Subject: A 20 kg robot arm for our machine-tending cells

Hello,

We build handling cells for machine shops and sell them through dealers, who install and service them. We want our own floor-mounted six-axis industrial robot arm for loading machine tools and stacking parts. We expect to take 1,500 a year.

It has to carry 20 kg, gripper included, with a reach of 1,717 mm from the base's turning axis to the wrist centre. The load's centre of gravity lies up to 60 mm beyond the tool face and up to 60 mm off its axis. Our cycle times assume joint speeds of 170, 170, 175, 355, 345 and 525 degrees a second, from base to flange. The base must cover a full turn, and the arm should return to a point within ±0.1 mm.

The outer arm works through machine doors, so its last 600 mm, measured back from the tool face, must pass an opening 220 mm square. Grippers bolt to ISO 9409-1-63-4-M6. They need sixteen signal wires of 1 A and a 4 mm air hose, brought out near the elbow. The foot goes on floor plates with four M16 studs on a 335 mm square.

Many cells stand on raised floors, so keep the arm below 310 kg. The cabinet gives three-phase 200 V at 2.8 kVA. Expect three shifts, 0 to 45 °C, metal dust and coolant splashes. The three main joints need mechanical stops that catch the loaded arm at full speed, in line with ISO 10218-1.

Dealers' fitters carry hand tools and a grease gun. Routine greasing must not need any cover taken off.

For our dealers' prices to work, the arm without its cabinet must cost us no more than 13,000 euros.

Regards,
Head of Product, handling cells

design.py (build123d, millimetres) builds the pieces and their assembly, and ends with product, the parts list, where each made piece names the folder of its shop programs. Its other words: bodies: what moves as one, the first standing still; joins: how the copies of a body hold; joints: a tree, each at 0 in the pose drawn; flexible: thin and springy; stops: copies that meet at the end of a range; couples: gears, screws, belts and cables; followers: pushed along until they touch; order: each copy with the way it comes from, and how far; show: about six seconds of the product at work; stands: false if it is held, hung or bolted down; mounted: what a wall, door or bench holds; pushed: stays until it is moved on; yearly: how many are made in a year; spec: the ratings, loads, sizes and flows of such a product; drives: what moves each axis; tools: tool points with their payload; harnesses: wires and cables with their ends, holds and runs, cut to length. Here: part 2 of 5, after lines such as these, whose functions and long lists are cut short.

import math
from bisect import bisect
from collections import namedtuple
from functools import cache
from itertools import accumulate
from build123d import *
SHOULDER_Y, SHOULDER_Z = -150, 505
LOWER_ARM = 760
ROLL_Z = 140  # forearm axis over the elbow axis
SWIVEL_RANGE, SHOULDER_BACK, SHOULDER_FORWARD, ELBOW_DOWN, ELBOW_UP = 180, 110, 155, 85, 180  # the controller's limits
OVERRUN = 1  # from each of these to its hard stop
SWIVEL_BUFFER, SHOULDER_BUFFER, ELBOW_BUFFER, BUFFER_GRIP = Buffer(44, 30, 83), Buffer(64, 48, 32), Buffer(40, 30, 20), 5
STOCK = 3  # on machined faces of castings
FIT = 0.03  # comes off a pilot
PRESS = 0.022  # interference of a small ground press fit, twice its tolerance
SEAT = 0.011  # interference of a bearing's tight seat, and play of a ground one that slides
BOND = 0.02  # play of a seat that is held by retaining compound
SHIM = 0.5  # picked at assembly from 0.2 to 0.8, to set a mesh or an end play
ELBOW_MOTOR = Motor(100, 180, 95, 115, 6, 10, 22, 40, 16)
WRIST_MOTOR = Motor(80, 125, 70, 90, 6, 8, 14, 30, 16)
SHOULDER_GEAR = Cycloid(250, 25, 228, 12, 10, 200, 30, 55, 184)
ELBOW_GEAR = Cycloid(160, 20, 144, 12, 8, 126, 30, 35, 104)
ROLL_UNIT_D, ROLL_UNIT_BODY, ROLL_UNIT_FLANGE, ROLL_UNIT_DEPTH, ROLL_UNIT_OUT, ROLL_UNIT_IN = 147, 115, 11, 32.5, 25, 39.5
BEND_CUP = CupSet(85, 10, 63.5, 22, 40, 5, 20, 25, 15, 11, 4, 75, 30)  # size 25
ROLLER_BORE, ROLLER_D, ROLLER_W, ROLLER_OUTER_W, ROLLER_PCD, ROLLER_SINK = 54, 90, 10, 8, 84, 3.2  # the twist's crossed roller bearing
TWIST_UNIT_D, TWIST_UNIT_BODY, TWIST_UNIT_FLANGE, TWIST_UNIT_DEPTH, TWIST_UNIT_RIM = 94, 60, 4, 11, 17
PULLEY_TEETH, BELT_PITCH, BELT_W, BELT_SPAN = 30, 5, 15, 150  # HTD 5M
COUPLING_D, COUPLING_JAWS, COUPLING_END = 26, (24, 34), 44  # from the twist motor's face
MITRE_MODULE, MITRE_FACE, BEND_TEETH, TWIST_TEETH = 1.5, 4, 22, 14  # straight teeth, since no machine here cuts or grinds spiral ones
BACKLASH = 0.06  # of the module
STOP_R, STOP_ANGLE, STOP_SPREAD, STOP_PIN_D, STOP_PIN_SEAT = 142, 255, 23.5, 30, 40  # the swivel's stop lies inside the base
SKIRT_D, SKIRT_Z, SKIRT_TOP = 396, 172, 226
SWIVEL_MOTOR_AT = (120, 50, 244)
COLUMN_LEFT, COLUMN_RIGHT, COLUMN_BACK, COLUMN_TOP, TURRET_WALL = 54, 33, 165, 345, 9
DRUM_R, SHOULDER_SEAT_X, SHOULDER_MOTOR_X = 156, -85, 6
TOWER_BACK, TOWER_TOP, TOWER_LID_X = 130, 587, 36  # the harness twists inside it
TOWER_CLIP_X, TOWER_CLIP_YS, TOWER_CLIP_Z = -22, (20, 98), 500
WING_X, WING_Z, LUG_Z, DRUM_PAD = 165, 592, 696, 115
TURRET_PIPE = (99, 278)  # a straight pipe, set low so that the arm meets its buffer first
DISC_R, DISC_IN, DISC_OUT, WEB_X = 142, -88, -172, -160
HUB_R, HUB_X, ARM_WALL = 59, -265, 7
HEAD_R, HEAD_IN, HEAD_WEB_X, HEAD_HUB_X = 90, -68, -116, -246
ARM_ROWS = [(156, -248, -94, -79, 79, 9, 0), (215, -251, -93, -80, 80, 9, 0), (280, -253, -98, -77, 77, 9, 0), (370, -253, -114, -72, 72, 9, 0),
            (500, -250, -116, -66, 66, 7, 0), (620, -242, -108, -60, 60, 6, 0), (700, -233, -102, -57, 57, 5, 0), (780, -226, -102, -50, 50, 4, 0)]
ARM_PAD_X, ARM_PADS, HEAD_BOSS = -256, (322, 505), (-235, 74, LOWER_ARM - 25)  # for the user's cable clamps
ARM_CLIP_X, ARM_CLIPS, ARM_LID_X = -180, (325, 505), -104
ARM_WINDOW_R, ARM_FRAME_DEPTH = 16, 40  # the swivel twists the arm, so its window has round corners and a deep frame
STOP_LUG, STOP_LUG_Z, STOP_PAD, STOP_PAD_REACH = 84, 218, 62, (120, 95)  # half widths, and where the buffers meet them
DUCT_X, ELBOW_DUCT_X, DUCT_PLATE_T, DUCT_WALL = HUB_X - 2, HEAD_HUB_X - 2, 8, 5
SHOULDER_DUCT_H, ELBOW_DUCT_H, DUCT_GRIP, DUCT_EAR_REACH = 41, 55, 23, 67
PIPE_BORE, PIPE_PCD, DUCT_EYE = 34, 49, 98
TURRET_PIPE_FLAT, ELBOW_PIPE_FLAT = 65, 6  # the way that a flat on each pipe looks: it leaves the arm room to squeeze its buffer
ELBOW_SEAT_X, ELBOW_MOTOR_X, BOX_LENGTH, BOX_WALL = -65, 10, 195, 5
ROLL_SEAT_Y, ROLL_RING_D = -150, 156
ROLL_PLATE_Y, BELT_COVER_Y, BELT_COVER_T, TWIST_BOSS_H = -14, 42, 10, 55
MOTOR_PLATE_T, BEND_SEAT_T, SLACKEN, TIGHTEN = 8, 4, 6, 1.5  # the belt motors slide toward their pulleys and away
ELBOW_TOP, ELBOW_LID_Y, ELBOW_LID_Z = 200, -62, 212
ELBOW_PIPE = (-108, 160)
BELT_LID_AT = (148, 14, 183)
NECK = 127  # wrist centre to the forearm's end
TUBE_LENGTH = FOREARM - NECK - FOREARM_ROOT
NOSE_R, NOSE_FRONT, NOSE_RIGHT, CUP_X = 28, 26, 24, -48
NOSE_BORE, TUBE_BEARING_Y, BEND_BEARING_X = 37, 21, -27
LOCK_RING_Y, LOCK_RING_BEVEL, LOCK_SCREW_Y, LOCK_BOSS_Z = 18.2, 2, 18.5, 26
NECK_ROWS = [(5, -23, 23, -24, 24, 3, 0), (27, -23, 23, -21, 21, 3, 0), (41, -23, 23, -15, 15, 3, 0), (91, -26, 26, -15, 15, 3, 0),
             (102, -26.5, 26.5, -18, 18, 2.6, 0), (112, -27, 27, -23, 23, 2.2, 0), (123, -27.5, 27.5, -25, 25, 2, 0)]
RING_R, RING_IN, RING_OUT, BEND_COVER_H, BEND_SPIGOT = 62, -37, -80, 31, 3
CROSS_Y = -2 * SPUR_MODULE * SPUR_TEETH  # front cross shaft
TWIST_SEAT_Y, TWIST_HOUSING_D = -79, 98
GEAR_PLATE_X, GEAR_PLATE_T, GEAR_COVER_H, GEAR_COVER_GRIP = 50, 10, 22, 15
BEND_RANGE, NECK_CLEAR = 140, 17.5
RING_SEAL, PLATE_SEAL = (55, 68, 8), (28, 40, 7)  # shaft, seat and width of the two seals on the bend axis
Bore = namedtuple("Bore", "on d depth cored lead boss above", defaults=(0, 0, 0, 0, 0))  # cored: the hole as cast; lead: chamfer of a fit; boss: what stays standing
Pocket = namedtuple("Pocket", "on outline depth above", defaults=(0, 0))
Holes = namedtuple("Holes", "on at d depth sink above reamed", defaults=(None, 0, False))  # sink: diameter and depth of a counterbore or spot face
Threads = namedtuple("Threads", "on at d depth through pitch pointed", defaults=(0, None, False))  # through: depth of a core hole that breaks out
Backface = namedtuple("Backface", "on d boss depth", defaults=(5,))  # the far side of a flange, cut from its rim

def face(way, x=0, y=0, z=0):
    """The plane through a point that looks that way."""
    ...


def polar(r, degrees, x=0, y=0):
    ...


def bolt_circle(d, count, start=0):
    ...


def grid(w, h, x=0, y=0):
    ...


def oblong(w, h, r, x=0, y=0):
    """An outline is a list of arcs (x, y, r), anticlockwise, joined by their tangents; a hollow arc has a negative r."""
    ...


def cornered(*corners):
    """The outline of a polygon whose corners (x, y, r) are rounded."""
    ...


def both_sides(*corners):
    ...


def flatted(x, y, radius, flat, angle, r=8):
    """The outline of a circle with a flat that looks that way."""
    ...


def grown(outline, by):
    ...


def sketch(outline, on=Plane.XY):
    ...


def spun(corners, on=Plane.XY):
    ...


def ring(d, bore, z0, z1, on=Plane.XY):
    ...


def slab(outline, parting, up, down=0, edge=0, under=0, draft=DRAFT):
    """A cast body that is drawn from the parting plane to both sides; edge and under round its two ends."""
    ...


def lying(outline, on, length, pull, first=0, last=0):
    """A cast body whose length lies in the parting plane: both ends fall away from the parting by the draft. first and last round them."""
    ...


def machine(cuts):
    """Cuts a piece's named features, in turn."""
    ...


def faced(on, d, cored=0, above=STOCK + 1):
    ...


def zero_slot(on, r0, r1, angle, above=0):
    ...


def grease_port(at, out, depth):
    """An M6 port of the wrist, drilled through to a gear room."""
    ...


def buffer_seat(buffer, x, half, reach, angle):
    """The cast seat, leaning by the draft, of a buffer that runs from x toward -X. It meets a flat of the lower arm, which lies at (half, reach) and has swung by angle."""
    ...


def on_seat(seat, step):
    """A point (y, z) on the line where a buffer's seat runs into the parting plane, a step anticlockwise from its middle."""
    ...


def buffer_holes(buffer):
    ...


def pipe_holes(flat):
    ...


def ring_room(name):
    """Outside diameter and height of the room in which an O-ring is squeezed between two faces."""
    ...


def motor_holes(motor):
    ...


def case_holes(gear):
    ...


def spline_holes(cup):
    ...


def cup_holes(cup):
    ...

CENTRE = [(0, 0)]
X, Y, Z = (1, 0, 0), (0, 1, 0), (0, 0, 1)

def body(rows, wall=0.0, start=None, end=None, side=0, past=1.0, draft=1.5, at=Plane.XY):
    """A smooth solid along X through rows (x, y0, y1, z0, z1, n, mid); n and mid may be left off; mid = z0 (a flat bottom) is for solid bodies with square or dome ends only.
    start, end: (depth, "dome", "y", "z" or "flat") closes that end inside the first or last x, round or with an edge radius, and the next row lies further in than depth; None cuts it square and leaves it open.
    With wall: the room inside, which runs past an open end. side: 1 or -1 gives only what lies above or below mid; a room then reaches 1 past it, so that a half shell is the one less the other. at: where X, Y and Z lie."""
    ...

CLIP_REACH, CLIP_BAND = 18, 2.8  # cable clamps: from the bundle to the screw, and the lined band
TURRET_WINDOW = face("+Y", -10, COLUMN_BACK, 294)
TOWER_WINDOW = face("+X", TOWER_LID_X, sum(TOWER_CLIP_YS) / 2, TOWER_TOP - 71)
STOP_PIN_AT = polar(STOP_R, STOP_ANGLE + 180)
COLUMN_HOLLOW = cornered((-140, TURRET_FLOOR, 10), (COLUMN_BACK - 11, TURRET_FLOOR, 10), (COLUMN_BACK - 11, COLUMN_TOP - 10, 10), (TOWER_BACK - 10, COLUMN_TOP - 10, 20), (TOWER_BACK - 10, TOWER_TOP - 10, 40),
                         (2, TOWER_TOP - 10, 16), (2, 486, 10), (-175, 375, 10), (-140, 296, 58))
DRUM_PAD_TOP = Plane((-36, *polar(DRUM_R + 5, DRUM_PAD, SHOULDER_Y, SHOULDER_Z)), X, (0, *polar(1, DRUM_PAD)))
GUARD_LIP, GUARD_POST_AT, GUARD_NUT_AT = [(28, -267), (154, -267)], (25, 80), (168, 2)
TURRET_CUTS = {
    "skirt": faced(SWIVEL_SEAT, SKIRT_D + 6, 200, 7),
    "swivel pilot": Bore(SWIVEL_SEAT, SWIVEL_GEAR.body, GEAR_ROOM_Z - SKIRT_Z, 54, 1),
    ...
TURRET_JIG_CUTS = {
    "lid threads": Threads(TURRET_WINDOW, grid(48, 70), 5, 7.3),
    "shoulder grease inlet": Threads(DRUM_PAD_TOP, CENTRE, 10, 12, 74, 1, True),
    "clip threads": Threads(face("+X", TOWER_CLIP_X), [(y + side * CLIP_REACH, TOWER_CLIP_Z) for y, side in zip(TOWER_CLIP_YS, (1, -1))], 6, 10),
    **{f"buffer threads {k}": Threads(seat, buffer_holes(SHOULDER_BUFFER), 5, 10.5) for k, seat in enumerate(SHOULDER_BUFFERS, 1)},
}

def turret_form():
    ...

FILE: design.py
@cache
def turret_rooms():
    parting, inward = face("+X", -36), face("-X", 0, SHOULDER_Y, SHOULDER_Z)
    with BuildPart() as hollow:
        add(slab(COLUMN_HOLLOW, parting, 36 + COLUMN_RIGHT - TURRET_WALL, COLUMN_LEFT - TURRET_WALL - 36, 5, 5))
        add(ring(2 * 146, 0, -60, 21, inward), mode=Mode.SUBTRACT)
        add(slab([(SHOULDER_Y, SHOULDER_Z, DRUM_R - 12)], parting, 14, 20, 6, 6))
        add(ring(2 * 110, 0, -60, 100, inward), mode=Mode.SUBTRACT)
        add(slab(oblong(80, 30, 5), DRUM_PAD_TOP, 0, 66), mode=Mode.SUBTRACT)  # rib round the grease way
        add(slab(oblong(104, 20, 4, sum(TOWER_CLIP_YS) / 2, TOWER_CLIP_Z), face("+X", -COLUMN_LEFT), COLUMN_LEFT + TOWER_CLIP_X), mode=Mode.SUBTRACT)  # rib for the cable clips
        add(ring(16, 0, TOWER_TOP - 18, TOWER_TOP, face("+Z", *GUARD_POST_AT)), mode=Mode.SUBTRACT)
        add(slab(oblong(108, 96, 14), TOWER_WINDOW.offset(-20), 45))  # window, and print for the core
        add(slab([(*TURRET_PIPE, PIPE_BORE / 2 + 4.5)], parting, 0, -DUCT_X))
        add(slab(oblong(70, 54, 10, COLUMN_BACK + 5, TURRET_WINDOW.origin.Z), face("+X"), 15, 35, 8, 8))  # hand hole
    with BuildPart() as gear_room:
        add(slab([(0, 0, 97)], face("+X", -120, SHOULDER_Y, SHOULDER_Z), 63, edge=3))
        add(slab([(0, 0, 70), (*polar(72, DRUM_PAD), 20)], face("+X", -60, SHOULDER_Y, SHOULDER_Z), 36, edge=8))
        add(slab([(0, 0, 26)], face("+X", -30, SHOULDER_Y, SHOULDER_Z), 65))
    underside = spun([(0, 140), (368, 140), (366, 196), (350, 204), (284, 204), (272, 196), (270, 167), (202, 167), (200, 204), (190, 209), (55, 209), (54, 232), (0, 232)])
    underside -= ring(96, 0, 174, 240, face("+Z", *SWIVEL_MOTOR_AT[:2])) - ring(202, 0, 140, 250)  # wall round the pinion
    underside -= ring(2 * STOP_PIN_D + 4, 0, SKIRT_Z - STOCK, 240, face("+Z", *STOP_PIN_AT))  # boss for the stop pin
    return [hollow.part + underside, gear_room.part]


def make_turret():
    with BuildPart() as turret:
        add(turret_form())
        add(turret_rooms(), mode=Mode.SUBTRACT)
        machine(TURRET_CUTS | TURRET_JIG_CUTS)
    return turret.part


# ---------------------------------------------------------------- lower arm: shoulder axis along X, the arm along Z
ALONG_ARM = Plane((0, 0, 0), Z, Y)
SHOULDER_CARRIER_X = SHOULDER_SEAT_X - SHOULDER_GEAR.out
ELBOW_CARRIER_X = ELBOW_SEAT_X - ELBOW_GEAR.out
SHOULDER_CARRIER_HOLES = [polar(79, group + step) for group in (30, 150, 270) for step in (-16, 0, 16, 60)]
NECK_SCREW, ARM_NECK_X = SHOULDER_CARRIER_HOLES[3], -236  # it is driven through a capped hole
ELBOW_CARRIER_HOLES = bolt_circle(80, 9, 10)
SHOULDER_DOWEL, ELBOW_DOWEL = (79, 0), (0, -40)
ARM_WINDOW = face("+X", ARM_LID_X, 0, sum(ARM_CLIPS) / 2)
ARM_CLIP_SEATS, ARM_EARTH_AT = [face("+X", ARM_CLIP_X, 0, z) for z in ARM_CLIPS], (-22, 0)
ELBOW_OUTLET = -10  # between two screws
ARM_CUTS = {
    "disc rim": faced(face("+X", DISC_IN), 2 * DRUM_R + 12, 250, 5),
    "shoulder web": faced(face("+X", SHOULDER_CARRIER_X + 3), 210),
    "shoulder pilot": Bore(face("+X", SHOULDER_CARRIER_X + 3), SHOULDER_GEAR.carrier, 3, 0, 0.5),
    "shoulder ring room": Bore(face("+X", SHOULDER_CARRIER_X), *ring_room("shoulder carrier")),
    "shoulder screws": Holes(face("+X", SHOULDER_CARRIER_X), SHOULDER_CARRIER_HOLES, 13.5, 24),
    "head rim": faced(face("+X", HEAD_IN, 0, LOWER_ARM), 2 * HEAD_R + 20, 150, 5),
    "elbow web": faced(face("+X", ELBOW_CARRIER_X + 3, 0, LOWER_ARM), 164),
    "elbow pilot": Bore(face("+X", ELBOW_CARRIER_X + 3, 0, LOWER_ARM), ELBOW_GEAR.carrier, 3, 0, 0.5),
    "elbow ring room": Bore(face("+X", ELBOW_CARRIER_X, 0, LOWER_ARM), *ring_room("elbow carrier")),
    "elbow screws": Holes(face("+X", ELBOW_CARRIER_X, 0, LOWER_ARM), ELBOW_CARRIER_HOLES, 11, 20),
    "shoulder grease way": Holes(face("+X", SHOULDER_CARRIER_X), [(56, 0)], 6, 11),
    "shoulder dowel hole": Holes(face("+X", SHOULDER_CARRIER_X), [(-SHOULDER_DOWEL[0], 0)], 8, 10, reamed=True),
    "shoulder zero slot": zero_slot(face("+X", DISC_IN), 128, DISC_R + 4, 0),
    "elbow grease way": Holes(face("+X", ELBOW_CARRIER_X, 0, LOWER_ARM), [polar(23, ELBOW_OUTLET)], 6, 9),
    "elbow dowel hole": Holes(face("+X", ELBOW_CARRIER_X, 0, LOWER_ARM), [ELBOW_DOWEL], 8, 10, reamed=True),
    "elbow zero slot": zero_slot(face("+X", HEAD_IN, 0, LOWER_ARM), 82, HEAD_R + 2, 0),
    "window face": Pocket(ARM_WINDOW, oblong(116, 250, 11), above=7),
    **{f"clip seat {k}": Pocket(seat, oblong(68, 22, 8.5), above=STOCK) for k, seat in enumerate(ARM_CLIP_SEATS, 1)},
    "lid threads": Threads(ARM_WINDOW, grid(92, 200) + grid(92, 0)[:2], 5, 11.5),
    "shoulder screw seats": Holes(face("-X", WEB_X), SHOULDER_CARRIER_HOLES[:3] + SHOULDER_CARRIER_HOLES[4:], 21, 0, above=13),
    "neck screw seat": Holes(face("-X", WEB_X), [NECK_SCREW], 22, 0, above=WEB_X - ARM_NECK_X + 1),
    "elbow screw seats": Holes(face("-X", HEAD_WEB_X, 0, LOWER_ARM), ELBOW_CARRIER_HOLES, 19, 0, above=5),
    "shoulder hub": faced(face("-X", HUB_X), 2 * HUB_R + 12, 86, 5),
    "elbow hub": faced(face("-X", HEAD_HUB_X, 0, LOWER_ARM), 2 * HUB_R + 16, 90, 5),
    **{f"pad {k}": Pocket(face("-X", ARM_PAD_X, 0, z), oblong(80, 30, 11), above=STOCK) for k, z in enumerate(ARM_PADS, 1)},
    "pad threads": Threads(face("-X", ARM_PAD_X), [(y, z) for z in ARM_PADS for y in (-20, 20)], 6, 8, 16),
}
ARM_JIG_CUTS = {  # old grease leaves both reducers through the webs, at the back of the arm
    "shoulder grease outlet": Threads(face("+Y", SHOULDER_CARRIER_X - 11, DISC_R), CENTRE, 10, 12, DISC_R - 52, 1, True),
    "elbow grease outlet": Threads(Plane((ELBOW_CARRIER_X - 9, *polar(HEAD_R, ELBOW_OUTLET, 0, LOWER_ARM)), z_dir=(0, *polar(1, ELBOW_OUTLET))), CENTRE, 10, 12, HEAD_R - 19, 1, True),
    "clip threads": Threads(face("+X", ARM_CLIP_X), [(CLIP_REACH, z) for z in ARM_CLIPS], 6, 12),
    "earth thread": Threads(ARM_CLIP_SEATS[0], [ARM_EARTH_AT], 5, 10.5),
    "boss thread": Threads(face("+Y", *HEAD_BOSS), CENTRE, 6, 10),
}


@cache
def lower_arm_form():
    head = face("-X", 0, 0, LOWER_ARM)
    with BuildPart() as form:
        add(lying([(0, 0, DISC_R), (208, 226, -136), (0, 290, 55), (-208, 226, -136)], face("-X", DISC_IN + 4), DISC_IN + 4 - DISC_OUT, Y, last=8))
        add(slab(cornered((-100, 236, 5), (-60, 236, 5), (-60, 400, 5), (-135, 400, 5), (-124, 320, 100)), face("-Y"), 200, 200, draft=0), mode=Mode.SUBTRACT)  # the disc runs out into the beam
        add(lying([(0, 0, DISC_R + 2)], face("-X", DISC_IN + 4), 28, Y))  # band round the disc's rim
        add(slab(oblong(84, 210, 16, ARM_NECK_X + 42, 105), face("-Y"), 44, 44, 12, 12))  # neck from the hub to the beam
        add(lying([(0, 0, HUB_R)], face("-X", DISC_OUT + 22), DISC_OUT + 26 - HUB_X, Y))
        add(ring(2 * HUB_R + 15, 0, -4, 8, face("-X", DISC_OUT)) - Solid.make_torus(HUB_R + 7.5, 8, face("-X", DISC_OUT - 8)))  # blend from the hub into the disc
        add(body(ARM_ROWS, start=(20, "flat"), end=(12, "flat"), at=ALONG_ARM))
        add(lying(both_sides((33, 84, 5), (46, 153, 20), (72, 158, 8), (72, 182, 5)), face("-X", DISC_OUT + 10), DISC_OUT + 10 - ARM_NECK_X - 4, Y, last=4))  # blend from the neck into the beam
        add(lying([(0, 0, HEAD_R)], head.offset(-HEAD_IN - 4), 64, Y))
        add(spun([(0, 120), (2 * HEAD_R - 1, 120), (2 * HEAD_R - 1, 132), (158, 175), (132, 222), (110, 238), (0, 238)], head))
        add(lying([(0, 0, HUB_R + 2)], head.offset(200), 4 - 200 - HEAD_HUB_X, Y))
        add(slab(oblong(70, 50, 12, -94, STOP_LUG_Z), face("-Y"), STOP_LUG, STOP_LUG, 8, 8))  # lug that meets the shoulder's buffers
        add(slab(oblong(46, 64, 4, -134, LOWER_ARM - sum(STOP_PAD_REACH) / 2), face("-Y"), STOP_PAD, STOP_PAD, 2, 2))  # pads that meet the elbow's
        add(slab(oblong(24, 242, 2, ARM_LID_X + STOCK - 12, ARM_WINDOW.origin.Z), face("-Y"), 55, 55))  # frame of the window
        for z in ARM_PADS:
            add(slab(oblong(14, 18, 4, ARM_PAD_X + 4.5, z), face("-Y"), 32, 32, 3, 3))
        add(slab([(0, 0, 9)], face("+Y", *HEAD_BOSS).offset(-HEAD_BOSS[1]), HEAD_BOSS[1], edge=2))
    return form.part


@cache
def lower_arm_rooms():
    root, head = face("-X"), face("-X", 0, 0, LOWER_ARM)
    with BuildPart() as hollow:
        add(body(ARM_ROWS, ARM_WALL, start=(20, "flat"), end=(12, "flat"), at=ALONG_ARM))
        add(ring(186, 0, 60, -HEAD_WEB_X + 3, head), mode=Mode.SUBTRACT)
        add(slab(oblong(54, 195, 12, -202, 98), face("-Y"), 36, 36, 8, 8))
        add(spun([(0, 2 - WEB_X), (88, 2 - WEB_X), (98, 8 - WEB_X), (100, 300), (0, 300)], root))
        add(spun([(0, 2 - HEAD_WEB_X), (100, 2 - HEAD_WEB_X), (150, 5 - HEAD_WEB_X), (160, 14 - HEAD_WEB_X), (143, 173), (118, 216), (104, 226), (104, 280), (0, 280)], head))
        add(slab(oblong(ARM_FRAME_DEPTH + 12, 262, 6, ARM_LID_X + 6 - ARM_FRAME_DEPTH / 2, ARM_WINDOW.origin.Z - 4), face("-Y"), 80, 80), mode=Mode.SUBTRACT)
        add(slab(oblong(88, 210, ARM_WINDOW_R + 2, ARM_LID_X - 8, ARM_WINDOW.origin.Z), face("-Y"), 38, 38, ARM_WINDOW_R, ARM_WINDOW_R))  # window, and print for the core
        add(slab(oblong(54, 12, 4, -128, LOWER_ARM - sum(STOP_PAD_REACH) / 2 - 4), face("-Y"), 80, 80), mode=Mode.SUBTRACT)  # rib between the elbow's stop pads
        for z in ARM_CLIPS:  # ribs for the cable clips
            add(slab(oblong(90, 14, 2, ARM_CLIP_X + 2 - 45, z), face("-Y"), 30, 30), mode=Mode.SUBTRACT)
    with BuildPart() as recess:  # round the hub, parted by two ribs
        add(spun([(136, 2 - WEB_X), (236, 2 - WEB_X), (250, 1 - DISC_OUT), (250, 200), (134, 200), (134, -DISC_OUT)], root))
        extrude(sketch(cornered((0, 0, 1), (200, 190, 1), (-200, 190, 1)), root), 300, dir=root.z_dir, mode=Mode.SUBTRACT)
        for angle in (225, 315):
            extrude(sketch([(0, 0, 6), (*polar(140, angle), 6)], root), 300, dir=root.z_dir, mode=Mode.SUBTRACT)
    shoulder = spun([(0, 55), (260, 55), (258, 126), (242, 134), (0, 134)], root)
    elbow = spun([(0, 40), (167, 40), (166, 94), (0, 94)], head)
    return [hollow.part, shoulder, elbow, *recess.solids()]


def make_lower_arm():
    with BuildPart() as arm:
        add(lower_arm_form())
        add(lower_arm_rooms(), mode=Mode.SUBTRACT)
        machine(ARM_CUTS | ARM_JIG_CUTS)
    return arm.part


# ---------------------------------------------------------------- cable ducts: the joint's axis along Z, X forward
Duct = namedtuple("Duct", "outline pipe flat height screws clip heading slope crease ears", defaults=(None, ()))  # ears: the angles at which a screw stands outside the hub
SHOULDER_PIPE = (SHOULDER_Y - TURRET_PIPE[0], TURRET_PIPE[1] - SHOULDER_Z)
SHOULDER_DUCT = Duct([(0, 0, HUB_R), (-262, -92, 38), (*SHOULDER_PIPE, 36), (-190, -172, -30)], SHOULDER_PIPE, TURRET_PIPE_FLAT, SHOULDER_DUCT_H,
                     [(-57, 29), (-285, -75), (-226, -151), (-26, -64)], (-115, -52), 25, 6, crease=-62)
ELBOW_DUCT = Duct([(0, 0, HUB_R + 2), (132, 36, -50), (-ELBOW_PIPE[0], ELBOW_PIPE[1], 42), (-16, 136, -50)], (-ELBOW_PIPE[0], ELBOW_PIPE[1]), ELBOW_PIPE_FLAT, ELBOW_DUCT_H,
                  [(65, 27), (1, 70), (96, 87), (45, 121)], (59, 87), 56, 6, ears=(215,))


def duct_screws(duct):
    return duct.screws + [polar(DUCT_EAR_REACH, angle) for angle in duct.ears]


def duct_cuts(duct):
    return {"rim": Pocket(face("-Z"), oblong(*(v + 30 for v in tuple(sketch(duct.outline).bounding_box().size)[:2]), 34, *(v * s for v, s in zip(sketch(duct.outline).bounding_box().center(), (1, -1)))), above=STOCK),
            "screw holes": Holes(face("+Z", z=duct.height), duct_screws(duct), 5.5, duct.height, (10, duct.height - DUCT_GRIP), 1)}


def duct_shell(duct, inset):
    """The cover's outside, or a surface inside it; the back falls along the heading, from its crease on if it has one."""
    back = Plane((*polar(duct.crease or 0, duct.heading), duct.height - inset), z_dir=(*polar(math.tan(math.radians(duct.slope)), duct.heading), 1))
    with BuildPart() as shell:
        add(slab(grown(duct.outline, -inset), Plane.XY.offset(-STOCK), duct.height + (STOCK - inset if duct.crease else 20), draft=2))
        split(bisect_by=back, keep=Keep.BOTTOM)
        if duct.crease:
            fillet(shell.edges().sort_by_distance(back.origin)[0], 120 - inset)
        walls = shell.faces().filter_by(lambda wall: abs(wall.normal_at().Z) < 0.5)
        fillet([edge for wall in walls for edge in wall.edges() if edge.bounding_box().min.Z > 0], 14 - inset)
    return shell.part


@cache
def duct_form(name):
    duct = DUCTS[name]
    with BuildPart() as form:
        add(duct_shell(duct, 0))
        add(duct_shell(duct, DUCT_WALL), mode=Mode.SUBTRACT)
        for x, y in duct.screws:
            add(slab(oblong(15, 15, 2), Plane((x, y, duct.height), polar(1, duct.heading)), 0, duct.height + STOCK) & duct_shell(duct, 2))
        for angle in duct.ears:
            add(slab(oblong(17, 14, 5, DUCT_EAR_REACH - 1.5), Plane((0, 0, -STOCK), polar(1, angle)), DUCT_GRIP + STOCK + 1, edge=1))
    return form.part


DUCTS = {"shoulder": SHOULDER_DUCT, "elbow": ELBOW_DUCT}


def duct_cover(name):
    with BuildPart() as cover:
        add(duct_form(name))
        machine(duct_cuts(DUCTS[name]))
    return cover.part


def make_shoulder_duct_cover():
    return duct_cover("shoulder")


def make_elbow_duct_cover():
    return duct_cover("elbow")


# ---------------------------------------------------------------- elbow housing: elbow axis along X, the forearm toward -Y
BOX = cornered((-94, 62, 14), (-94, -30, 14), (-68, -76, 14), (-25, -100, 14), (45, -100, 14), (94, -50, 14), (94, 45, 14), (60, 76, 14), (-70, 76, 14))
BOX_RODS = [(-72, 0), (72, 0)]
ELBOW_SEAT = face("-X", ELBOW_SEAT_X)
ELBOW_MOTOR_SEAT = face("+X", ELBOW_MOTOR_X)
ELBOW_PIPE_END = face("-X", ELBOW_DUCT_X, *ELBOW_PIPE)
ROLL_SEAT = face("-Y", 0, ROLL_SEAT_Y, ROLL_Z)
ROLL_PLATE_SEAT = face("-Y", BELT_SPAN, ROLL_PLATE_Y, ROLL_Z)
BELT_COVER_SEAT = face("+Y", 0, BELT_COVER_Y, ROLL_Z)
ELBOW_WINDOW = face("+Z", 0, ELBOW_LID_Y, ELBOW_LID_Z)
ELBOW_CLIP_SEAT = face("+Z", 18, 16, ELBOW_TOP + 1)
BELT_WINDOW = face("+Z", *BELT_LID_AT)
ELBOW_BUFFERS = [buffer_seat(ELBOW_BUFFER, -113, side * STOP_PAD, -reach, side * (limit + OVERRUN)) for side, limit, reach in zip((-1, 1), (ELBOW_DOWN, ELBOW_UP), STOP_PAD_REACH)]
ELBOW_HORN = cornered((*on_seat(ELBOW_BUFFERS[0], -22), 8), (*on_seat(ELBOW_BUFFERS[0], 30), 8), (*on_seat(ELBOW_BUFFERS[1], -21), 6), (*on_seat(ELBOW_BUFFERS[1], 22), 6), (-134, 116, 14))
ROLL_UNIT_HOLES = bolt_circle(132, 12)
BELT_COVER_HOLES = [(x, y) for x in (-62, 50) for y in (-38, 38)]
PLATE_SCREWS = [(x, y) for x, side in ((-51, 37), (48, 28)) for y in (-side, side)]  # about a belt motor's shaft, X away from the forearm
BEND_PLATE_SCREWS = [(-BELT_SPAN - x, y) for x, y in PLATE_SCREWS]
PULLEY_WAY = [(-SLACKEN, 0, 28), (TIGHTEN, 0, 28)]
BELT_COVER_DOWELS = [(-76, -38), (-48, 38)]
ELBOW_CUTS = {
    "reducer face": faced(ELBOW_SEAT, 2 * HEAD_R + 6, 116),
    "reducer pilot": Bore(ELBOW_SEAT, ELBOW_GEAR.body, ELBOW_GEAR.depth + 1, 80, 1),
    "reducer threads": Threads(ELBOW_SEAT, case_holes(ELBOW_GEAR), ELBOW_GEAR.screw, 17),
    "pipe end": faced(ELBOW_PIPE_END, 76, PIPE_BORE - 4),
    "pipe threads": Threads(ELBOW_PIPE_END, pipe_holes(ELBOW_PIPE_FLAT), 6, 14),
    "elbow zero slot": zero_slot(ELBOW_SEAT, 85, 97, 180),
    "box seat": Pocket(ELBOW_MOTOR_SEAT, grown(BOX, 1), above=4),
    "motor pilot": Bore(ELBOW_MOTOR_SEAT, ELBOW_MOTOR.pilot, 6, 36, 1),
    "seal seat": Bore(ELBOW_MOTOR_SEAT.offset(-6), 52, 13, 36, 1),
    "motor threads": Threads(ELBOW_MOTOR_SEAT, motor_holes(ELBOW_MOTOR), ELBOW_MOTOR.screw, 13),
    "rod threads": Threads(ELBOW_MOTOR_SEAT, BOX_RODS, 6, 15),
    "roll face": faced(ROLL_SEAT, ROLL_RING_D + 4, 104, 5),
    "roll pilot": Bore(ROLL_SEAT, ROLL_UNIT_BODY, ROLL_UNIT_DEPTH + 1, 104, 1),
    "roll threads": Threads(ROLL_SEAT, ROLL_UNIT_HOLES, 5, 12),
    "roll zero slot": zero_slot(ROLL_SEAT, 77.5, 80, 90),
    "roll plate face": Pocket(ROLL_PLATE_SEAT, oblong(142, 120, 11, 3), above=7),
    "pulley way": Pocket(ROLL_PLATE_SEAT, PULLEY_WAY, 6),
    "roll plate threads": Threads(ROLL_PLATE_SEAT, PLATE_SCREWS, 5, 13),
    "grease seat": Holes(face("-Y", -21, -92, 0), CENTRE, 18, 0, above=3),
    "grease inlet": Threads(face("-Y", -21, -92, 0), CENTRE, 10, 8, 16, 1),
    "belt cover face": Pocket(BELT_COVER_SEAT, oblong(BELT_SPAN + 165, 124, 11, 2.5 - BELT_SPAN / 2, 8), above=7),
    "sleeve bearing face": faced(face("+Y", 0, -12, ROLL_Z), 48, 34),
    "sleeve bearing seat": Bore(face("+Y", 0, -12, ROLL_Z), 42 + BOND, 8, 34, 0.5),
    "sleeve way": Bore(face("+Y", 0, -20, ROLL_Z), 39, 9, 34),
    "belt cover threads": Threads(BELT_COVER_SEAT, BELT_COVER_HOLES + BEND_PLATE_SCREWS, 5, 12),
    "dowel holes": Holes(BELT_COVER_SEAT, BELT_COVER_DOWELS, 5, 8, reamed=True),
    "window face": Pocket(ELBOW_WINDOW, oblong(120, 68, 11), above=4),
    "window": Pocket(ELBOW_WINDOW, oblong(64, 44, 11), 28),
    "lid threads": Threads(ELBOW_WINDOW, grid(78, 42), 5, 10),
    "belt window face": Pocket(BELT_WINDOW, oblong(136, 84, 11, 6), above=5),
    "belt window": Pocket(BELT_WINDOW, oblong(76, 42, 11), 24),
    "belt lid threads": Threads(BELT_WINDOW, grid(92, 0)[:2], 5, 9),
    "clip seat": Holes(ELBOW_CLIP_SEAT, [(8, 0)], 44, 0, above=STOCK),
    "clip thread": Threads(ELBOW_CLIP_SEAT, [(CLIP_REACH, 0)], 6, 10),
}
ELBOW_JIG_CUTS = {f"buffer threads {k}": Threads(seat, buffer_holes(ELBOW_BUFFER), 5, 10.5) for k, seat in enumerate(ELBOW_BUFFERS, 1)}


@cache
def elbow_housing_form():
    parting = face("+X")
    with BuildPart() as form:
        add(slab(BOX, parting, ELBOW_MOTOR_X + STOCK, -ELBOW_SEAT_X - 1, under=5))
        add(slab([(0, 0, HEAD_R - 3)], parting, 0, STOCK - ELBOW_SEAT_X))
        add(slab(cornered((-112, 79, 8), (BELT_COVER_Y + 5, 79, 8), (BELT_COVER_Y + 5, ELBOW_TOP + STOCK, 16), (-112, ELBOW_TOP + STOCK, 16)), parting, 58, 62, 6, 6))
        add(slab(oblong(160, 30, 6, -38, 72), parting, ELBOW_MOTOR_X - 2, 60))
        add(slab(oblong(64, 30, 3, ELBOW_LID_Y, ELBOW_LID_Z + STOCK - 15), parting, 49, 49))  # pad for the lid
        add(slab(cornered((ROLL_PLATE_Y - 7, 91, 6), (BELT_COVER_Y + 7, 91, 6), (BELT_COVER_Y + 7, 189, 6), (ROLL_PLATE_Y - 7, 189, 6)), parting, BELT_SPAN + 60, edge=4))  # belt box
        add(lying([(0, 0, ROLL_RING_D / 2)], face("-Y", 0, -98, ROLL_Z), -ROLL_SEAT_Y - 94, X, first=5))
        add(slab(oblong(89, 104, 14, ELBOW_PIPE[0] + 1, ELBOW_PIPE[1] - 1), parting, 0, 110, under=8))  # cable boss
        add(slab(flatted(*ELBOW_PIPE, 34.5, 27.5, ELBOW_PIPE_FLAT), face("+X", -100), 0, STOCK - ELBOW_DUCT_X - 100))  # as thick as its flange, so that it draws from the sand
        add(slab(cornered((-142, 70, 3), (-90, 14, 3), (-90, 70, 3)), parting, 6, 6, 2, 2))  # rib
        add(slab(ELBOW_HORN, parting, 0, 156, under=2))  # horn for the buffers
    return form.part


@cache
def elbow_housing_rooms():
    parting, forward = face("+X"), face("-Y", 0, 0, ROLL_Z)
    with BuildPart() as hollow:
        add(spun([(0, -20), (35, -20), (35, 100), (96, 108), (108, 114), (108, 185), (0, 185)], forward))
        add(slab(oblong(82, 86, 10, -68, 144), parting, 48, 50, 6, 6))
        add(slab(oblong(34, 52, 10, -88, 160), parting, 0, 92))
        add(slab(oblong(64, 66, 12, ELBOW_PIPE[0] + 4, ELBOW_PIPE[1]), face("+X", -82), 18, 18, 6, 6))
        add(slab([(*ELBOW_PIPE, PIPE_BORE / 2 + 3)], face("+X", -92), 0, -ELBOW_DUCT_X - 62))
        add(slab(oblong(BELT_SPAN + 89, 62, 29, 2.5 - BELT_SPAN / 2, 0), face("+Y", 0, BELT_COVER_Y, ROLL_Z), 30, BELT_COVER_Y + 10, under=2))
    with BuildPart() as gear_room:
        add(slab([(0, 0, 60)], face("+X", -95), 70))
        add(slab([(0, 0, 80)], face("+X", -21), 8, 8, 5, 5))
        add(slab([(0, 0, 21)], face("+X", -22), 60))
    return [hollow.part, gear_room.part]


def make_elbow_housing():
    with BuildPart() as housing:
        add(elbow_housing_form())
        add(elbow_housing_rooms(), mode=Mode.SUBTRACT)
        machine(ELBOW_CUTS | ELBOW_JIG_CUTS)
    return housing.part


# ---------------------------------------------------------------- box cover over the elbow motor: its rim on Z = 0
BOX_PLUG = face("-X", -91, 22, 80)
BOX_NOTCH = face("+X", 94, -22, 10)  # open to the rim, so that the box closes over the plugged leads
BOX_CUTS = {
    "rim": Pocket(face("-Z"), oblong(220, 210, 34, y=12), above=STOCK),
    "rod holes": Holes(face("+Z", z=BOX_LENGTH - 1), BOX_RODS, 6.6, 12, (14, 0), 2),
    "plug hole": Holes(BOX_PLUG, CENTRE, 25, 6, (36, 0), 3),
    "cable notch": Pocket(BOX_NOTCH, [(0, -14, 9), (0, 0, 9)], 6.5, 1),
}


@cache
def motor_box_form():
    rim = Plane.XY.offset(-STOCK)
    with BuildPart() as form:
        add(slab(BOX, rim, BOX_LENGTH + STOCK, edge=8))
        add(slab(grown(BOX, -BOX_WALL), rim, BOX_LENGTH + STOCK - BOX_WALL, edge=3), mode=Mode.SUBTRACT)
        for x, y in BOX_RODS:  # bosses that lead the nuts' force into the walls
            add(slab(oblong(44, 22, 10, x + math.copysign(12, x), y), Plane.XY.offset(BOX_LENGTH - 4), 0, 8) & slab(grown(BOX, -3), rim, BOX_LENGTH, edge=6))
    return form.part


def make_motor_box():
    with BuildPart() as box:
        add(motor_box_form())
        machine(BOX_CUTS)
    return box.part


# ---------------------------------------------------------------- belt cover, which carries the bend and twist motors
BEND_PLATE_SEAT = Plane((-BELT_SPAN, 0, BEND_SEAT_T), (-1, 0, 0), Z)
TWIST_MOTOR_SEAT = face("+Z", z=TWIST_BOSS_H)
BELT_COVER_CUTS = {
    "joint face": Pocket(face("-Z"), oblong(BELT_SPAN + 155, 130, 34, -BELT_SPAN / 2), above=STOCK),
    "tube bearing seat": Bore(face("-Z"), 28, 8, 0, 0.5),  # the bearing floats in it as the forearm warms
    "coupling way": Bore(face("-Z", z=8), COUPLING_D + 0.5, 3),
    "dowel holes": Holes(face("-Z"), [(x, -y) for x, y in BELT_COVER_DOWELS], 5, BELT_COVER_T + 3, reamed=True),
    "bend plate face": Pocket(BEND_PLATE_SEAT, oblong(142, 114, 11, 3), above=9),
    "pulley way": Pocket(BEND_PLATE_SEAT, PULLEY_WAY, BEND_SEAT_T + 0.5),
    "plate screw holes": Holes(BEND_PLATE_SEAT, PLATE_SCREWS, 5.5, BEND_SEAT_T),
    "twist motor face": faced(TWIST_MOTOR_SEAT, 116, 50),
    "twist motor pilot": Bore(TWIST_MOTOR_SEAT, WRIST_MOTOR.pilot, 4, 50, 0.5),
    "twist motor threads": Threads(TWIST_MOTOR_SEAT, motor_holes(WRIST_MOTOR), WRIST_MOTOR.screw, 12),
    "screw holes": Holes(face("+Z", z=BELT_COVER_T), BELT_COVER_HOLES, 5.5, BELT_COVER_T, (10, 0), 5),
}

@cache
def belt_cover_form():
    joint = Plane.XY.offset(-STOCK)
    with BuildPart() as form:
        add(slab(oblong(BELT_SPAN + 118, 92, 8, -1 - BELT_SPAN / 2), joint, BELT_COVER_T + 2 + STOCK, edge=2))
        add(slab(oblong(82, 82, 10), joint, TWIST_BOSS_H + 2 * STOCK))
        add(slab([(0, 0, 31)], face("-Z", z=TWIST_BOSS_H + STOCK), TWIST_BOSS_H + STOCK - BELT_COVER_T, edge=5, draft=3), mode=Mode.SUBTRACT)
    return form.part


def make_belt_cover():
    with BuildPart() as cover:
        add(belt_cover_form())
        machine(BELT_COVER_CUTS)
    return cover.part


# ---------------------------------------------------------------- forearm: along Z from its root flange
FOREARM_HOLES = bolt_circle(132, 12, 15)
NECK_HOLES = [polar(33, side + step) for side in (90, 270) for step in (-26, 0, 26)]
FOREARM_PADS = (104, 340)
ROOT_DOWEL, NECK_DOWEL = (66, 0), (33, 0)
FOREARM_CUTS = {
    "root face": faced(face("-Z"), 156, 90, 5),
    "root pilot": Bore(face("-Z"), 104, 4, 90, 0.5),
    "root screws": Holes(face("-Z"), FOREARM_HOLES, 6.6, 14),
    "root dowel hole": Holes(face("-Z"), [ROOT_DOWEL], 5, 13, reamed=True),
    "screw seat": Backface(face("-Z", z=10), 152, 119),
    "wrist face": faced(face("+Z", z=TUBE_LENGTH), 90, 30, 5),
    "wrist pilot": Bore(face("+Z", z=TUBE_LENGTH), 46, 5, 36, 0.5),
    "wrist threads": Threads(face("+Z", z=TUBE_LENGTH), NECK_HOLES, 5, 14),
    "wrist dowel hole": Holes(face("+Z", z=TUBE_LENGTH), [NECK_DOWEL], 5, 8, reamed=True),
}


@cache
def forearm_form():
    end = TUBE_LENGTH
    with BuildPart() as form:
        with BuildSketch(Plane.XZ):
            with BuildLine():
                Polyline((55, 92), (58, 86), (58, 5), (0, 5), (0, end - 10), (37.5, end - 10))
                Spline((37.5, end - 10), (37, 330), (39, 230), (43, 170), (55, 92))
            make_face()
        revolve(axis=Axis.Z)
        add(lying([(0, 0, 74)], Plane.XY.offset(-4), 17, X))
        add(lying([(0, 0, 39.5)], Plane.XY.offset(end - 24), 28, X))
        add(slab([(0, FOREARM_PADS[0], 12)], face("+X"), 60, 60, 3, 3))  # pads for tool cables
        add(slab([(0, FOREARM_PADS[1], 12)], face("+X"), 42, 42, 3, 3))
    return form.part


@cache
def forearm_rooms():
    end = TUBE_LENGTH
    return [spun([(0, -35), (96, -35), (96, 14), (104, 24), (100, 82), (74, 170), (66, 230), (62, 330), (62, end - 30), (50, end - 20), (48, end - 12), (40, end - 8), (40, end + 35), (0, end + 35)])]


def make_forearm():
    with BuildPart() as forearm:
        add(forearm_form())
        add(forearm_rooms(), mode=Mode.SUBTRACT)
        machine(FOREARM_CUTS)
    return forearm.part


# ---------------------------------------------------------------- wrist housing: about the wrist centre, the forearm toward +Y
TRUNNION_HOLES = bolt_circle(46, 4, 45)
WRIST_HOUSING_CUTS = {
    "spigot end": faced(face("+Y", y=NECK + 4), 96),
    "spigot": Bore(face("+Y", y=NECK + 4), 96, 4, lead=0.5, boss=46 - FIT),
    "shaft way": Holes(face("+Y", y=NECK + 4), CENTRE, 19, NECK - 10),
    "flange holes": Holes(face("+Y", y=NECK), NECK_HOLES, 5.5, 11),
    "dowel hole": Holes(face("+Y", NECK_DOWEL[0], NECK), CENTRE, 5, 10, reamed=True),
    "nose face": faced(face("-Y", y=-NOSE_FRONT), 50),
    "cap seat": Bore(face("-Y", y=-NOSE_FRONT), NOSE_BORE, NOSE_FRONT + TUBE_BEARING_Y + 0.5, 0, 0.5),
    "tube bearing seat": Bore(face("-Y", y=TUBE_BEARING_Y + 0.5), 32, 6.5, 0, 0.5),  # the bearing stands proud of it, for the lock ring
    "bearing relief": Bore(face("-Y", y=TUBE_BEARING_Y + 7), 29, 3),
    "hub way": Bore(face("-Y", y=TUBE_BEARING_Y + 10), 22, 12.5, 19),
    "screw seat": Backface(face("+Y", y=NECK - 8), 82, 56.5),
    "trunnion face": faced(face("+X", NOSE_RIGHT), 60),
    "trunnion seat": Bore(face("+X", NOSE_RIGHT), 36.5, NOSE_RIGHT + 25, 0, 0.5),
    "trunnion threads": Threads(face("+X", NOSE_RIGHT), TRUNNION_HOLES, 4, 7.5),
    "cup face": faced(face("-X", CUP_X), 62),
    "cup relief": Bore(face("-X", CUP_X), 76, 2, boss=40),
    "main journal": Bore(face("-X", CUP_X + 2), 84, 9 + RING_SEAL[2], lead=0.5, boss=50 + SEAT),
    "zero slot": zero_slot(face("-X", -24), 46, 56, 180),
    "bend shaft way": Holes(face("-X", CUP_X), CENTRE, 18, 25),
    "bend bearing seat": Bore(face("-X", CUP_X), 21, 21 + SHIM, 18, 0.5),
    "cup threads": Threads(face("-X", CUP_X), cup_holes(BEND_CUP), 4, 13),
}
NOSE_PORTS = {name: grease_port((-10, 0, side * NOSE_R), (0, 0, side), 11) for name, side in (("inlet", 1), ("outlet", -1))}
LOCK_THREADS = {f"{name} lock thread": Threads(face(way, 0, LOCK_SCREW_Y, side * LOCK_BOSS_Z), CENTRE, 4, 8, 8) for name, way, side in (("upper", "+Z", 1), ("lower", "-Z", -1))}


@cache
def wrist_housing_form():
    with BuildPart() as form:
        add(lying([(0, 0, NOSE_R)], face("+X", CUP_X - STOCK), NOSE_RIGHT - CUP_X + 2 * STOCK, Z))
        add(lying([(0, 0, 22.5)], face("-Y"), NOSE_FRONT + STOCK, Z))
        add(body(NECK_ROWS, at=Plane((0, 0, 0), Y, Z)))
        add(lying([(0, 0, 39)], face("+Y", y=NECK - 10), 17, Z))
        add(slab([(0, LOCK_SCREW_Y, 6.5)], Plane.XY, LOCK_BOSS_Z, LOCK_BOSS_Z, 1.5, 1.5))  # bosses for the lock screws
    return form.part


def make_wrist_housing():
    with BuildPart() as housing:
        add(wrist_housing_form())
        machine(WRIST_HOUSING_CUTS | NOSE_PORTS | LOCK_THREADS)
    return housing.part


# ---------------------------------------------------------------- wrist body: about the wrist centre, the tool toward -Y
BEND_COVER_SEAT = face("-X", RING_OUT)
TWIST_SEAT = face("-Y", y=TWIST_SEAT_Y)
GEAR_PLATE_SEAT = face("+X", GEAR_PLATE_X)
BEND_COVER_HOLES = bolt_circle(112, 8, 22.5)
TWIST_UNIT_HOLES = [polar(ROLLER_PCD / 2, side + step) for side in (0, 180) for step in (-45, -15, 15, 45)]
TWIST_FLAT_HOLES = [polar(ROLLER_PCD / 2, side + step) for side in (90, 270) for step in (-15, 15)]  # over the body's flats the bearing's screws end in the steel housing
GEAR_CASE = cornered((-81, -28, 8), (28, -28, 18), (28, 28, 18), (-81, 28, 8))
GEAR_CASE_HOLES, GEAR_PLATE_DOWELS, GEAR_PLATE_HOLES = ([(y, -22), (y, 22)] for y in (-67, -55, -43))
GEAR_COVER_HOLES = [(17, -18), (17, 18)]
COVER_PILOT_D, COVER_PILOT = ring_room("bend cover")[0], BEND_SPIGOT + ring_room("bend cover")[1]
COLLAR_SEAT, TWIST_PILOT, TWIST_RING_ROOM = 3 + ring_room("bearing sleeve")[1], TWIST_UNIT_DEPTH + 0.3, ring_room("twist unit")[1]
TWIST_ZERO = 32  # between two screws
WRIST_BODY_CUTS = {
    "cover face": faced(BEND_COVER_SEAT, 2 * RING_R + 6, 52, 5),
    "cover pilot": Bore(BEND_COVER_SEAT, COVER_PILOT_D, COVER_PILOT, 52, 0.5),
    "spline seat": Bore(BEND_COVER_SEAT.offset(-COVER_PILOT), BEND_CUP.d, BEND_CUP.w - COVER_PILOT, 52, 0.5),
    "cup room": Bore(BEND_COVER_SEAT.offset(-BEND_CUP.w), 66, BEND_CUP.depth + 0.5, 52),
    "spline threads": Threads(BEND_COVER_SEAT.offset(-BEND_CUP.w), spline_holes(BEND_CUP), 4, 12),
    "cover threads": Threads(BEND_COVER_SEAT, BEND_COVER_HOLES, 4, 10),
    "plate face": Pocket(GEAR_PLATE_SEAT, oblong(66, 76, 11, -60), above=5),
    "ring face": faced(face("+X", RING_IN + RING_SEAL[2]), 72, 52, 4),
    "seal seat": Bore(face("+X", RING_IN + RING_SEAL[2]), *RING_SEAL[1:], 52, 0.5),
    "main bearing seat": Bore(face("+X", RING_IN), 65 - PRESS, 8, 52, 0.5),
    "main bearing lip": Bore(face("+X", RING_IN - 8), 61, 3, 52),
    "collar seat": Bore(face("+X", GEAR_PLATE_X, CROSS_Y), 31, COLLAR_SEAT),
    "sleeve seat": Bore(face("+X", GEAR_PLATE_X - COLLAR_SEAT, CROSS_Y), 25, 48 - COLLAR_SEAT, 0, 0.3),
    "plate threads": Threads(GEAR_PLATE_SEAT, GEAR_CASE_HOLES + GEAR_PLATE_HOLES, 5, 13),
    "dowel holes": Holes(GEAR_PLATE_SEAT, GEAR_PLATE_DOWELS, 5, 8, reamed=True),
    "bend zero slot": zero_slot(face("+X", RING_IN + 3), 46, 56, 0, 0.5),
    "twist face": faced(TWIST_SEAT, TWIST_HOUSING_D + 26, 0, 5),
    "twist ring room": Bore(TWIST_SEAT, TWIST_UNIT_BODY + 4.4, TWIST_RING_ROOM),
    "twist pilot": Bore(TWIST_SEAT.offset(-TWIST_RING_ROOM), TWIST_UNIT_BODY, TWIST_PILOT - TWIST_RING_ROOM, 0, 0.3),
    "mitre room": Bore(TWIST_SEAT.offset(-TWIST_PILOT), 28, 9),
    "twist threads": Threads(TWIST_SEAT, TWIST_UNIT_HOLES, 3, 8),
    "twist zero slot": zero_slot(TWIST_SEAT, 50, 52, TWIST_ZERO),
}
WRIST_PORTS = {"bend inlet": grease_port((-52, *polar(RING_R, 15)), (0, *polar(1, 15)), 30),
               "twist inlet": grease_port((-67, -69, 0), (*polar(1, 191), 0), 57),
               "twist outlet": grease_port((0, -54, -22.5), (0, *polar(1, 90 - BEND_RANGE)), 15)}


@cache
def wrist_body_form():
    fold = 180 - BEND_RANGE
    apex = -NECK_CLEAR / math.sin(math.radians(fold))
    with BuildPart() as form:
        add(lying([(0, 0, TWIST_HOUSING_D / 2)], face("-Y", y=-48), -TWIST_SEAT_Y - 44, Z))
        swing = Wire.make_polygon([(-60, apex, 0), (-60, *polar(200, 180 - fold, apex)), (-60, *polar(200, 180 + fold, apex))])
        extrude(Face(swing), 120, dir=X, mode=Mode.INTERSECT)  # flats that clear the neck at full bend
        add(lying([(CROSS_Y, 0, 17)], face("+X", -45), 85, Z))
        add(lying([(0, 0, RING_R)], face("-X", RING_IN + 3), RING_IN - RING_OUT + 7, Z, first=8))
        add(slab(cornered((-72, -56, 10), (-52, -78, 10), (-29, -78, 7), (-29, -37, 7), (-72, -37, 7)), Plane.XY, 28, 28, 5, 5))  # bridge
        cheek = spun([(0, 36), (2 * RING_R - 2, 36), (TWIST_HOUSING_D - 2, -TWIST_SEAT_Y - 2), (0, -TWIST_SEAT_Y - 2)], face("-Y"))
        add(cheek & slab(oblong(40, 46, 4, -49.5, -60.5), Plane.XY, 60, 60))  # web from the ring to the twist housing
        add(slab(oblong(25, 45, 4, GEAR_PLATE_X - 9, -58.5), Plane.XY, 29, 29, 3, 3))  # pad for the gear plate
        add(lying([(0, 0, 41)], face("+X", RING_IN - 3), RING_SEAL[2] + 5, Z))  # collar for the seal
        add(lying([(0, 0, 9.5)], WRIST_PORTS["twist inlet"].on.offset(-22), 22, Z, last=3))  # boss for the twist gears' nipple
    return form.part


@cache
def wrist_body_rooms():
    return [lying([(0, 0, 27)], face("-X", -15), 90, Z)]


def make_wrist_body():
    with BuildPart() as wrist:
        add(wrist_body_form())
        add(wrist_body_rooms(), mode=Mode.SUBTRACT)
        machine(WRIST_BODY_CUTS | WRIST_PORTS)
    return wrist.part


BEND_COVER_CUTS = {
    "spigot end": faced(face("-Z"), 2 * RING_R + 6, 76, STOCK),
    "spigot": Bore(face("-Z"), 2 * RING_R + 12, BEND_SPIGOT, lead=0.3, boss=COVER_PILOT_D - 3 * FIT),
    "boss face": faced(face("-Z", z=BEND_SPIGOT + 7), 40),
    "bearing seat": Bore(face("-Z", z=BEND_SPIGOT + 7), 22, 8, 0, 0.5),  # the bearing floats in it
    "end screw room": Bore(face("-Z", z=BEND_SPIGOT + 15), 13, 5),
    "screw holes": Holes(face("+Z", z=BEND_COVER_H), BEND_COVER_HOLES, 4.5, BEND_COVER_H - BEND_SPIGOT, (9, BEND_COVER_H - BEND_SPIGOT - 8)),
    "grease outlet": Threads(face("+Z", *polar(32, 255), BEND_COVER_H), CENTRE, 6, 14, 14),
}


@cache
def bend_cover_form():
    joint = Plane.XY.offset(-STOCK)
    with BuildPart() as form:
        add(slab([(0, 0, RING_R)], joint, 16 + STOCK, edge=3, draft=2))
        add(slab([(0, 0, RING_R - 7)], joint, BEND_COVER_H + STOCK, edge=5, draft=4))
        add(spun([(0, -STOCK), (88, -STOCK), (86, 13), (78, 17), (40, 17), (34, 7), (0, 7)]), mode=Mode.SUBTRACT)
        for angle in (0, 120, 240):  # three sunk panels
            panel = [(*polar(25, angle + 75), 7), (*polar(36, angle + 60), 7), (*polar(36, angle + 90), 7)]
            add(slab(panel, Plane.XY.offset(BEND_COVER_H), 0, 7, under=3, draft=10), mode=Mode.SUBTRACT)
    return form.part


def make_bend_cover():
    with BuildPart() as cover:
        add(bend_cover_form())
        machine(BEND_COVER_CUTS)
    return cover.part


SPUR_ROOM_R, GASKET_PAD_R = 17, 7.5  # two pads carry the cover's gasket round the sunk screws of the gear plate
SPUR_ROOM = [(CROSS_Y, 0, SPUR_ROOM_R), (*GEAR_PLATE_HOLES[0], -GASKET_PAD_R), (CROSS_Y / 2, 0, SPUR_ROOM_R),
             (0, 0, SPUR_ROOM_R), (CROSS_Y / 2, 0, SPUR_ROOM_R), (*GEAR_PLATE_HOLES[1], -GASKET_PAD_R)]
GEAR_COVER_CUTS = {
    "joint face": Pocket(face("-Z"), oblong(130, 76, 11, -26), above=STOCK),
    "screw holes": Holes(face("+Z", z=GEAR_COVER_H), GEAR_CASE_HOLES + GEAR_COVER_HOLES, 5.5, GEAR_COVER_H, (9.5, GEAR_COVER_H - GEAR_COVER_GRIP), 1),
}
GEAR_COVER_PORTS = {"inlet": grease_port((28, 0, 9), X, 12), "outlet": grease_port((-81, 0, 9), (-1, 0, 0), 11)}


@cache
def gear_cover_form():
    joint = Plane.XY.offset(-STOCK)
    with BuildPart() as form:
        add(slab(GEAR_CASE, joint, GEAR_COVER_H + STOCK, edge=4))
        add(slab(SPUR_ROOM, joint, GEAR_COVER_H + STOCK - 3.5, edge=3, draft=2), mode=Mode.SUBTRACT)
    return form.part


def make_gear_cover():
    with BuildPart() as cover:
        add(gear_cover_form())
        machine(GEAR_COVER_CUTS | GEAR_COVER_PORTS)
    return cover.part


GEAR_PLATE_TOP = face("+Z", z=GEAR_PLATE_T)
GEAR_PLATE_CUTS = {
    "bearing lip": Bore(GEAR_PLATE_TOP, 33, GEAR_PLATE_T + PLATE_SEAL[2] + 0.5),
    "sleeve seat": Bore(face("+Z", CROSS_Y, 0, GEAR_PLATE_T), 25, GEAR_PLATE_T + 0.5, 0, 0.5),
    "screw holes": Holes(GEAR_PLATE_TOP, GEAR_CASE_HOLES, 5.5, GEAR_PLATE_T),
    "own screw holes": Holes(GEAR_PLATE_TOP, GEAR_PLATE_HOLES, 5.5, GEAR_PLATE_T, (9, 5.5)),
    "dowel holes": Holes(GEAR_PLATE_TOP, GEAR_PLATE_DOWELS, 5, GEAR_PLATE_T + 1, reamed=True),
    "cover threads": Threads(GEAR_PLATE_TOP, GEAR_COVER_HOLES, 5, GEAR_PLATE_T + 1.5),
    "idler pilot": Bore(face("+Z", CROSS_Y / 2, 0, GEAR_PLATE_T), 5, 2.5),
    "idler thread": Threads(face("+Z", CROSS_Y / 2, 0, GEAR_PLATE_T - 2.5), CENTRE, 4, GEAR_PLATE_T - 2.5, GEAR_PLATE_T - 2.5),
    "joint face": Pocket(face("-Z"), oblong(72, 80, 11, -60), above=PLATE_SEAL[2]),
    "seal seat": Bore(face("-Z", z=-PLATE_SEAL[2]), *PLATE_SEAL[1:], 33, 0.5),
    "bearing seat": Bore(face("-Z"), 37 - SEAT, 7 + SHIM, 33, 0.5),
}


def make_gear_plate():
    with BuildPart() as plate:
        extrude(sketch(GEAR_CASE, Plane.XY.offset(-PLATE_SEAL[2])), GEAR_PLATE_T + PLATE_SEAL[2])
        machine(GEAR_PLATE_CUTS)
    return plate.part


# ---------------------------------------------------------------- gears
def half_gap(module, teeth, r):
    """Half the angle between two involute teeth at radius r, in radians."""
    pressure = math.radians(20)
    base = module * teeth / 2 * math.cos(pressure)
    local = math.acos(min(base / r, 1))
    return (math.pi / 2 + BACKLASH) / teeth + math.tan(local) - local - math.tan(pressure) + pressure


def spur_gaps(module, teeth, z0, z1):
    """The gaps of a spur gear; the first lies on +X."""
    pitch = module * teeth / 2
    root, tip = pitch - 1.25 * module, pitch + 1.2 * module
    foot = max(pitch * math.cos(math.radians(20)), root + 0.2 * module)
    left, right = ([(*polar(r, side * math.degrees(half_gap(module, teeth, r))), z0) for r in (root, foot, pitch, tip)] for side in (1, -1))
    gap = Wire([Edge.make_line(left[0], left[1]), Edge.make_three_point_arc(*left[1:]), Edge.make_line(left[3], right[3]),
                Edge.make_three_point_arc(*right[:0:-1]), Edge.make_line(right[1], right[0]), Edge.make_line(right[0], left[0])])
    return [Solid.extrude(Face(gap), (0, 0, z1 - z0)).rotate(Axis.Z, 360 * k / teeth) for k in range(teeth)]


def mitre_flank(teeth):
    """Root, pitch and tip point of a flank where its cone crosses the plane 1 mm behind the apex; the gap lies on +X."""
    r, points = MITRE_MODULE * teeth / 2, []
    for height, narrow in ((-1.2, 0.88), (0, 1), (1.3, 1)):
        rise = height * MITRE_MODULE / math.sqrt(2)
        angle = narrow * math.sqrt(2) * half_gap(MITRE_MODULE, teeth * math.sqrt(2), r * math.sqrt(2) + height * MITRE_MODULE)
        points.append(polar((r + rise) / (r - rise), math.degrees(angle)))
    return points


Mitre = namedtuple("Mitre", "toe_tip heel_tip heel_root toe_root")  # corners (diameter, z); the apex is the origin, the gear lies below it


def mitre(teeth):
    r, up = MITRE_MODULE * teeth / 2, MITRE_MODULE / math.sqrt(2)
    toe = 1 - MITRE_FACE / (r * math.sqrt(2))
    tip, root = (2 * (r + up), up - r), (2 * (r - 1.2 * up), -r - 1.2 * up)
    return Mitre(tuple(toe * v for v in tip), tip, root, tuple(toe * v for v in root))


def mitre_gaps(teeth):
    def gap(h):
        left, right = ([(x * h, side * y * h, -h) for x, y in mitre_flank(teeth)] for side in (1, -1))
        return Wire([Edge.make_three_point_arc(*left), Edge.make_three_point_arc(left[2], (1.05 * left[2][0], 0, -h), right[2]),
                     Edge.make_three_point_arc(*right[::-1]), Edge.make_line(right[0], left[0])])
    gear = mitre(teeth)
    cone = Solid.make_loft([gap(-gear.toe_tip[1] - 0.5), gap(-gear.heel_root[1] + 0.2)], True)
    return [cone.rotate(Axis.Z, 360 * k / teeth) for k in range(teeth)]


def mitre_head(teeth, back):
    """Corners of a mitre gear's blank, from its back face to its toe."""
    gear = mitre(teeth)
    return [(gear.heel_root[0] - 2 * (back + gear.heel_root[1]), -back), gear.heel_tip, gear.toe_tip]


def mitre_dish(teeth, cored=0):
    gear = mitre(teeth)
    return Bore(face("+Z", z=gear.toe_tip[1]), round(gear.toe_root[0] + 0.3, 1), gear.toe_tip[1] - gear.toe_root[1] + 0.4, cored)
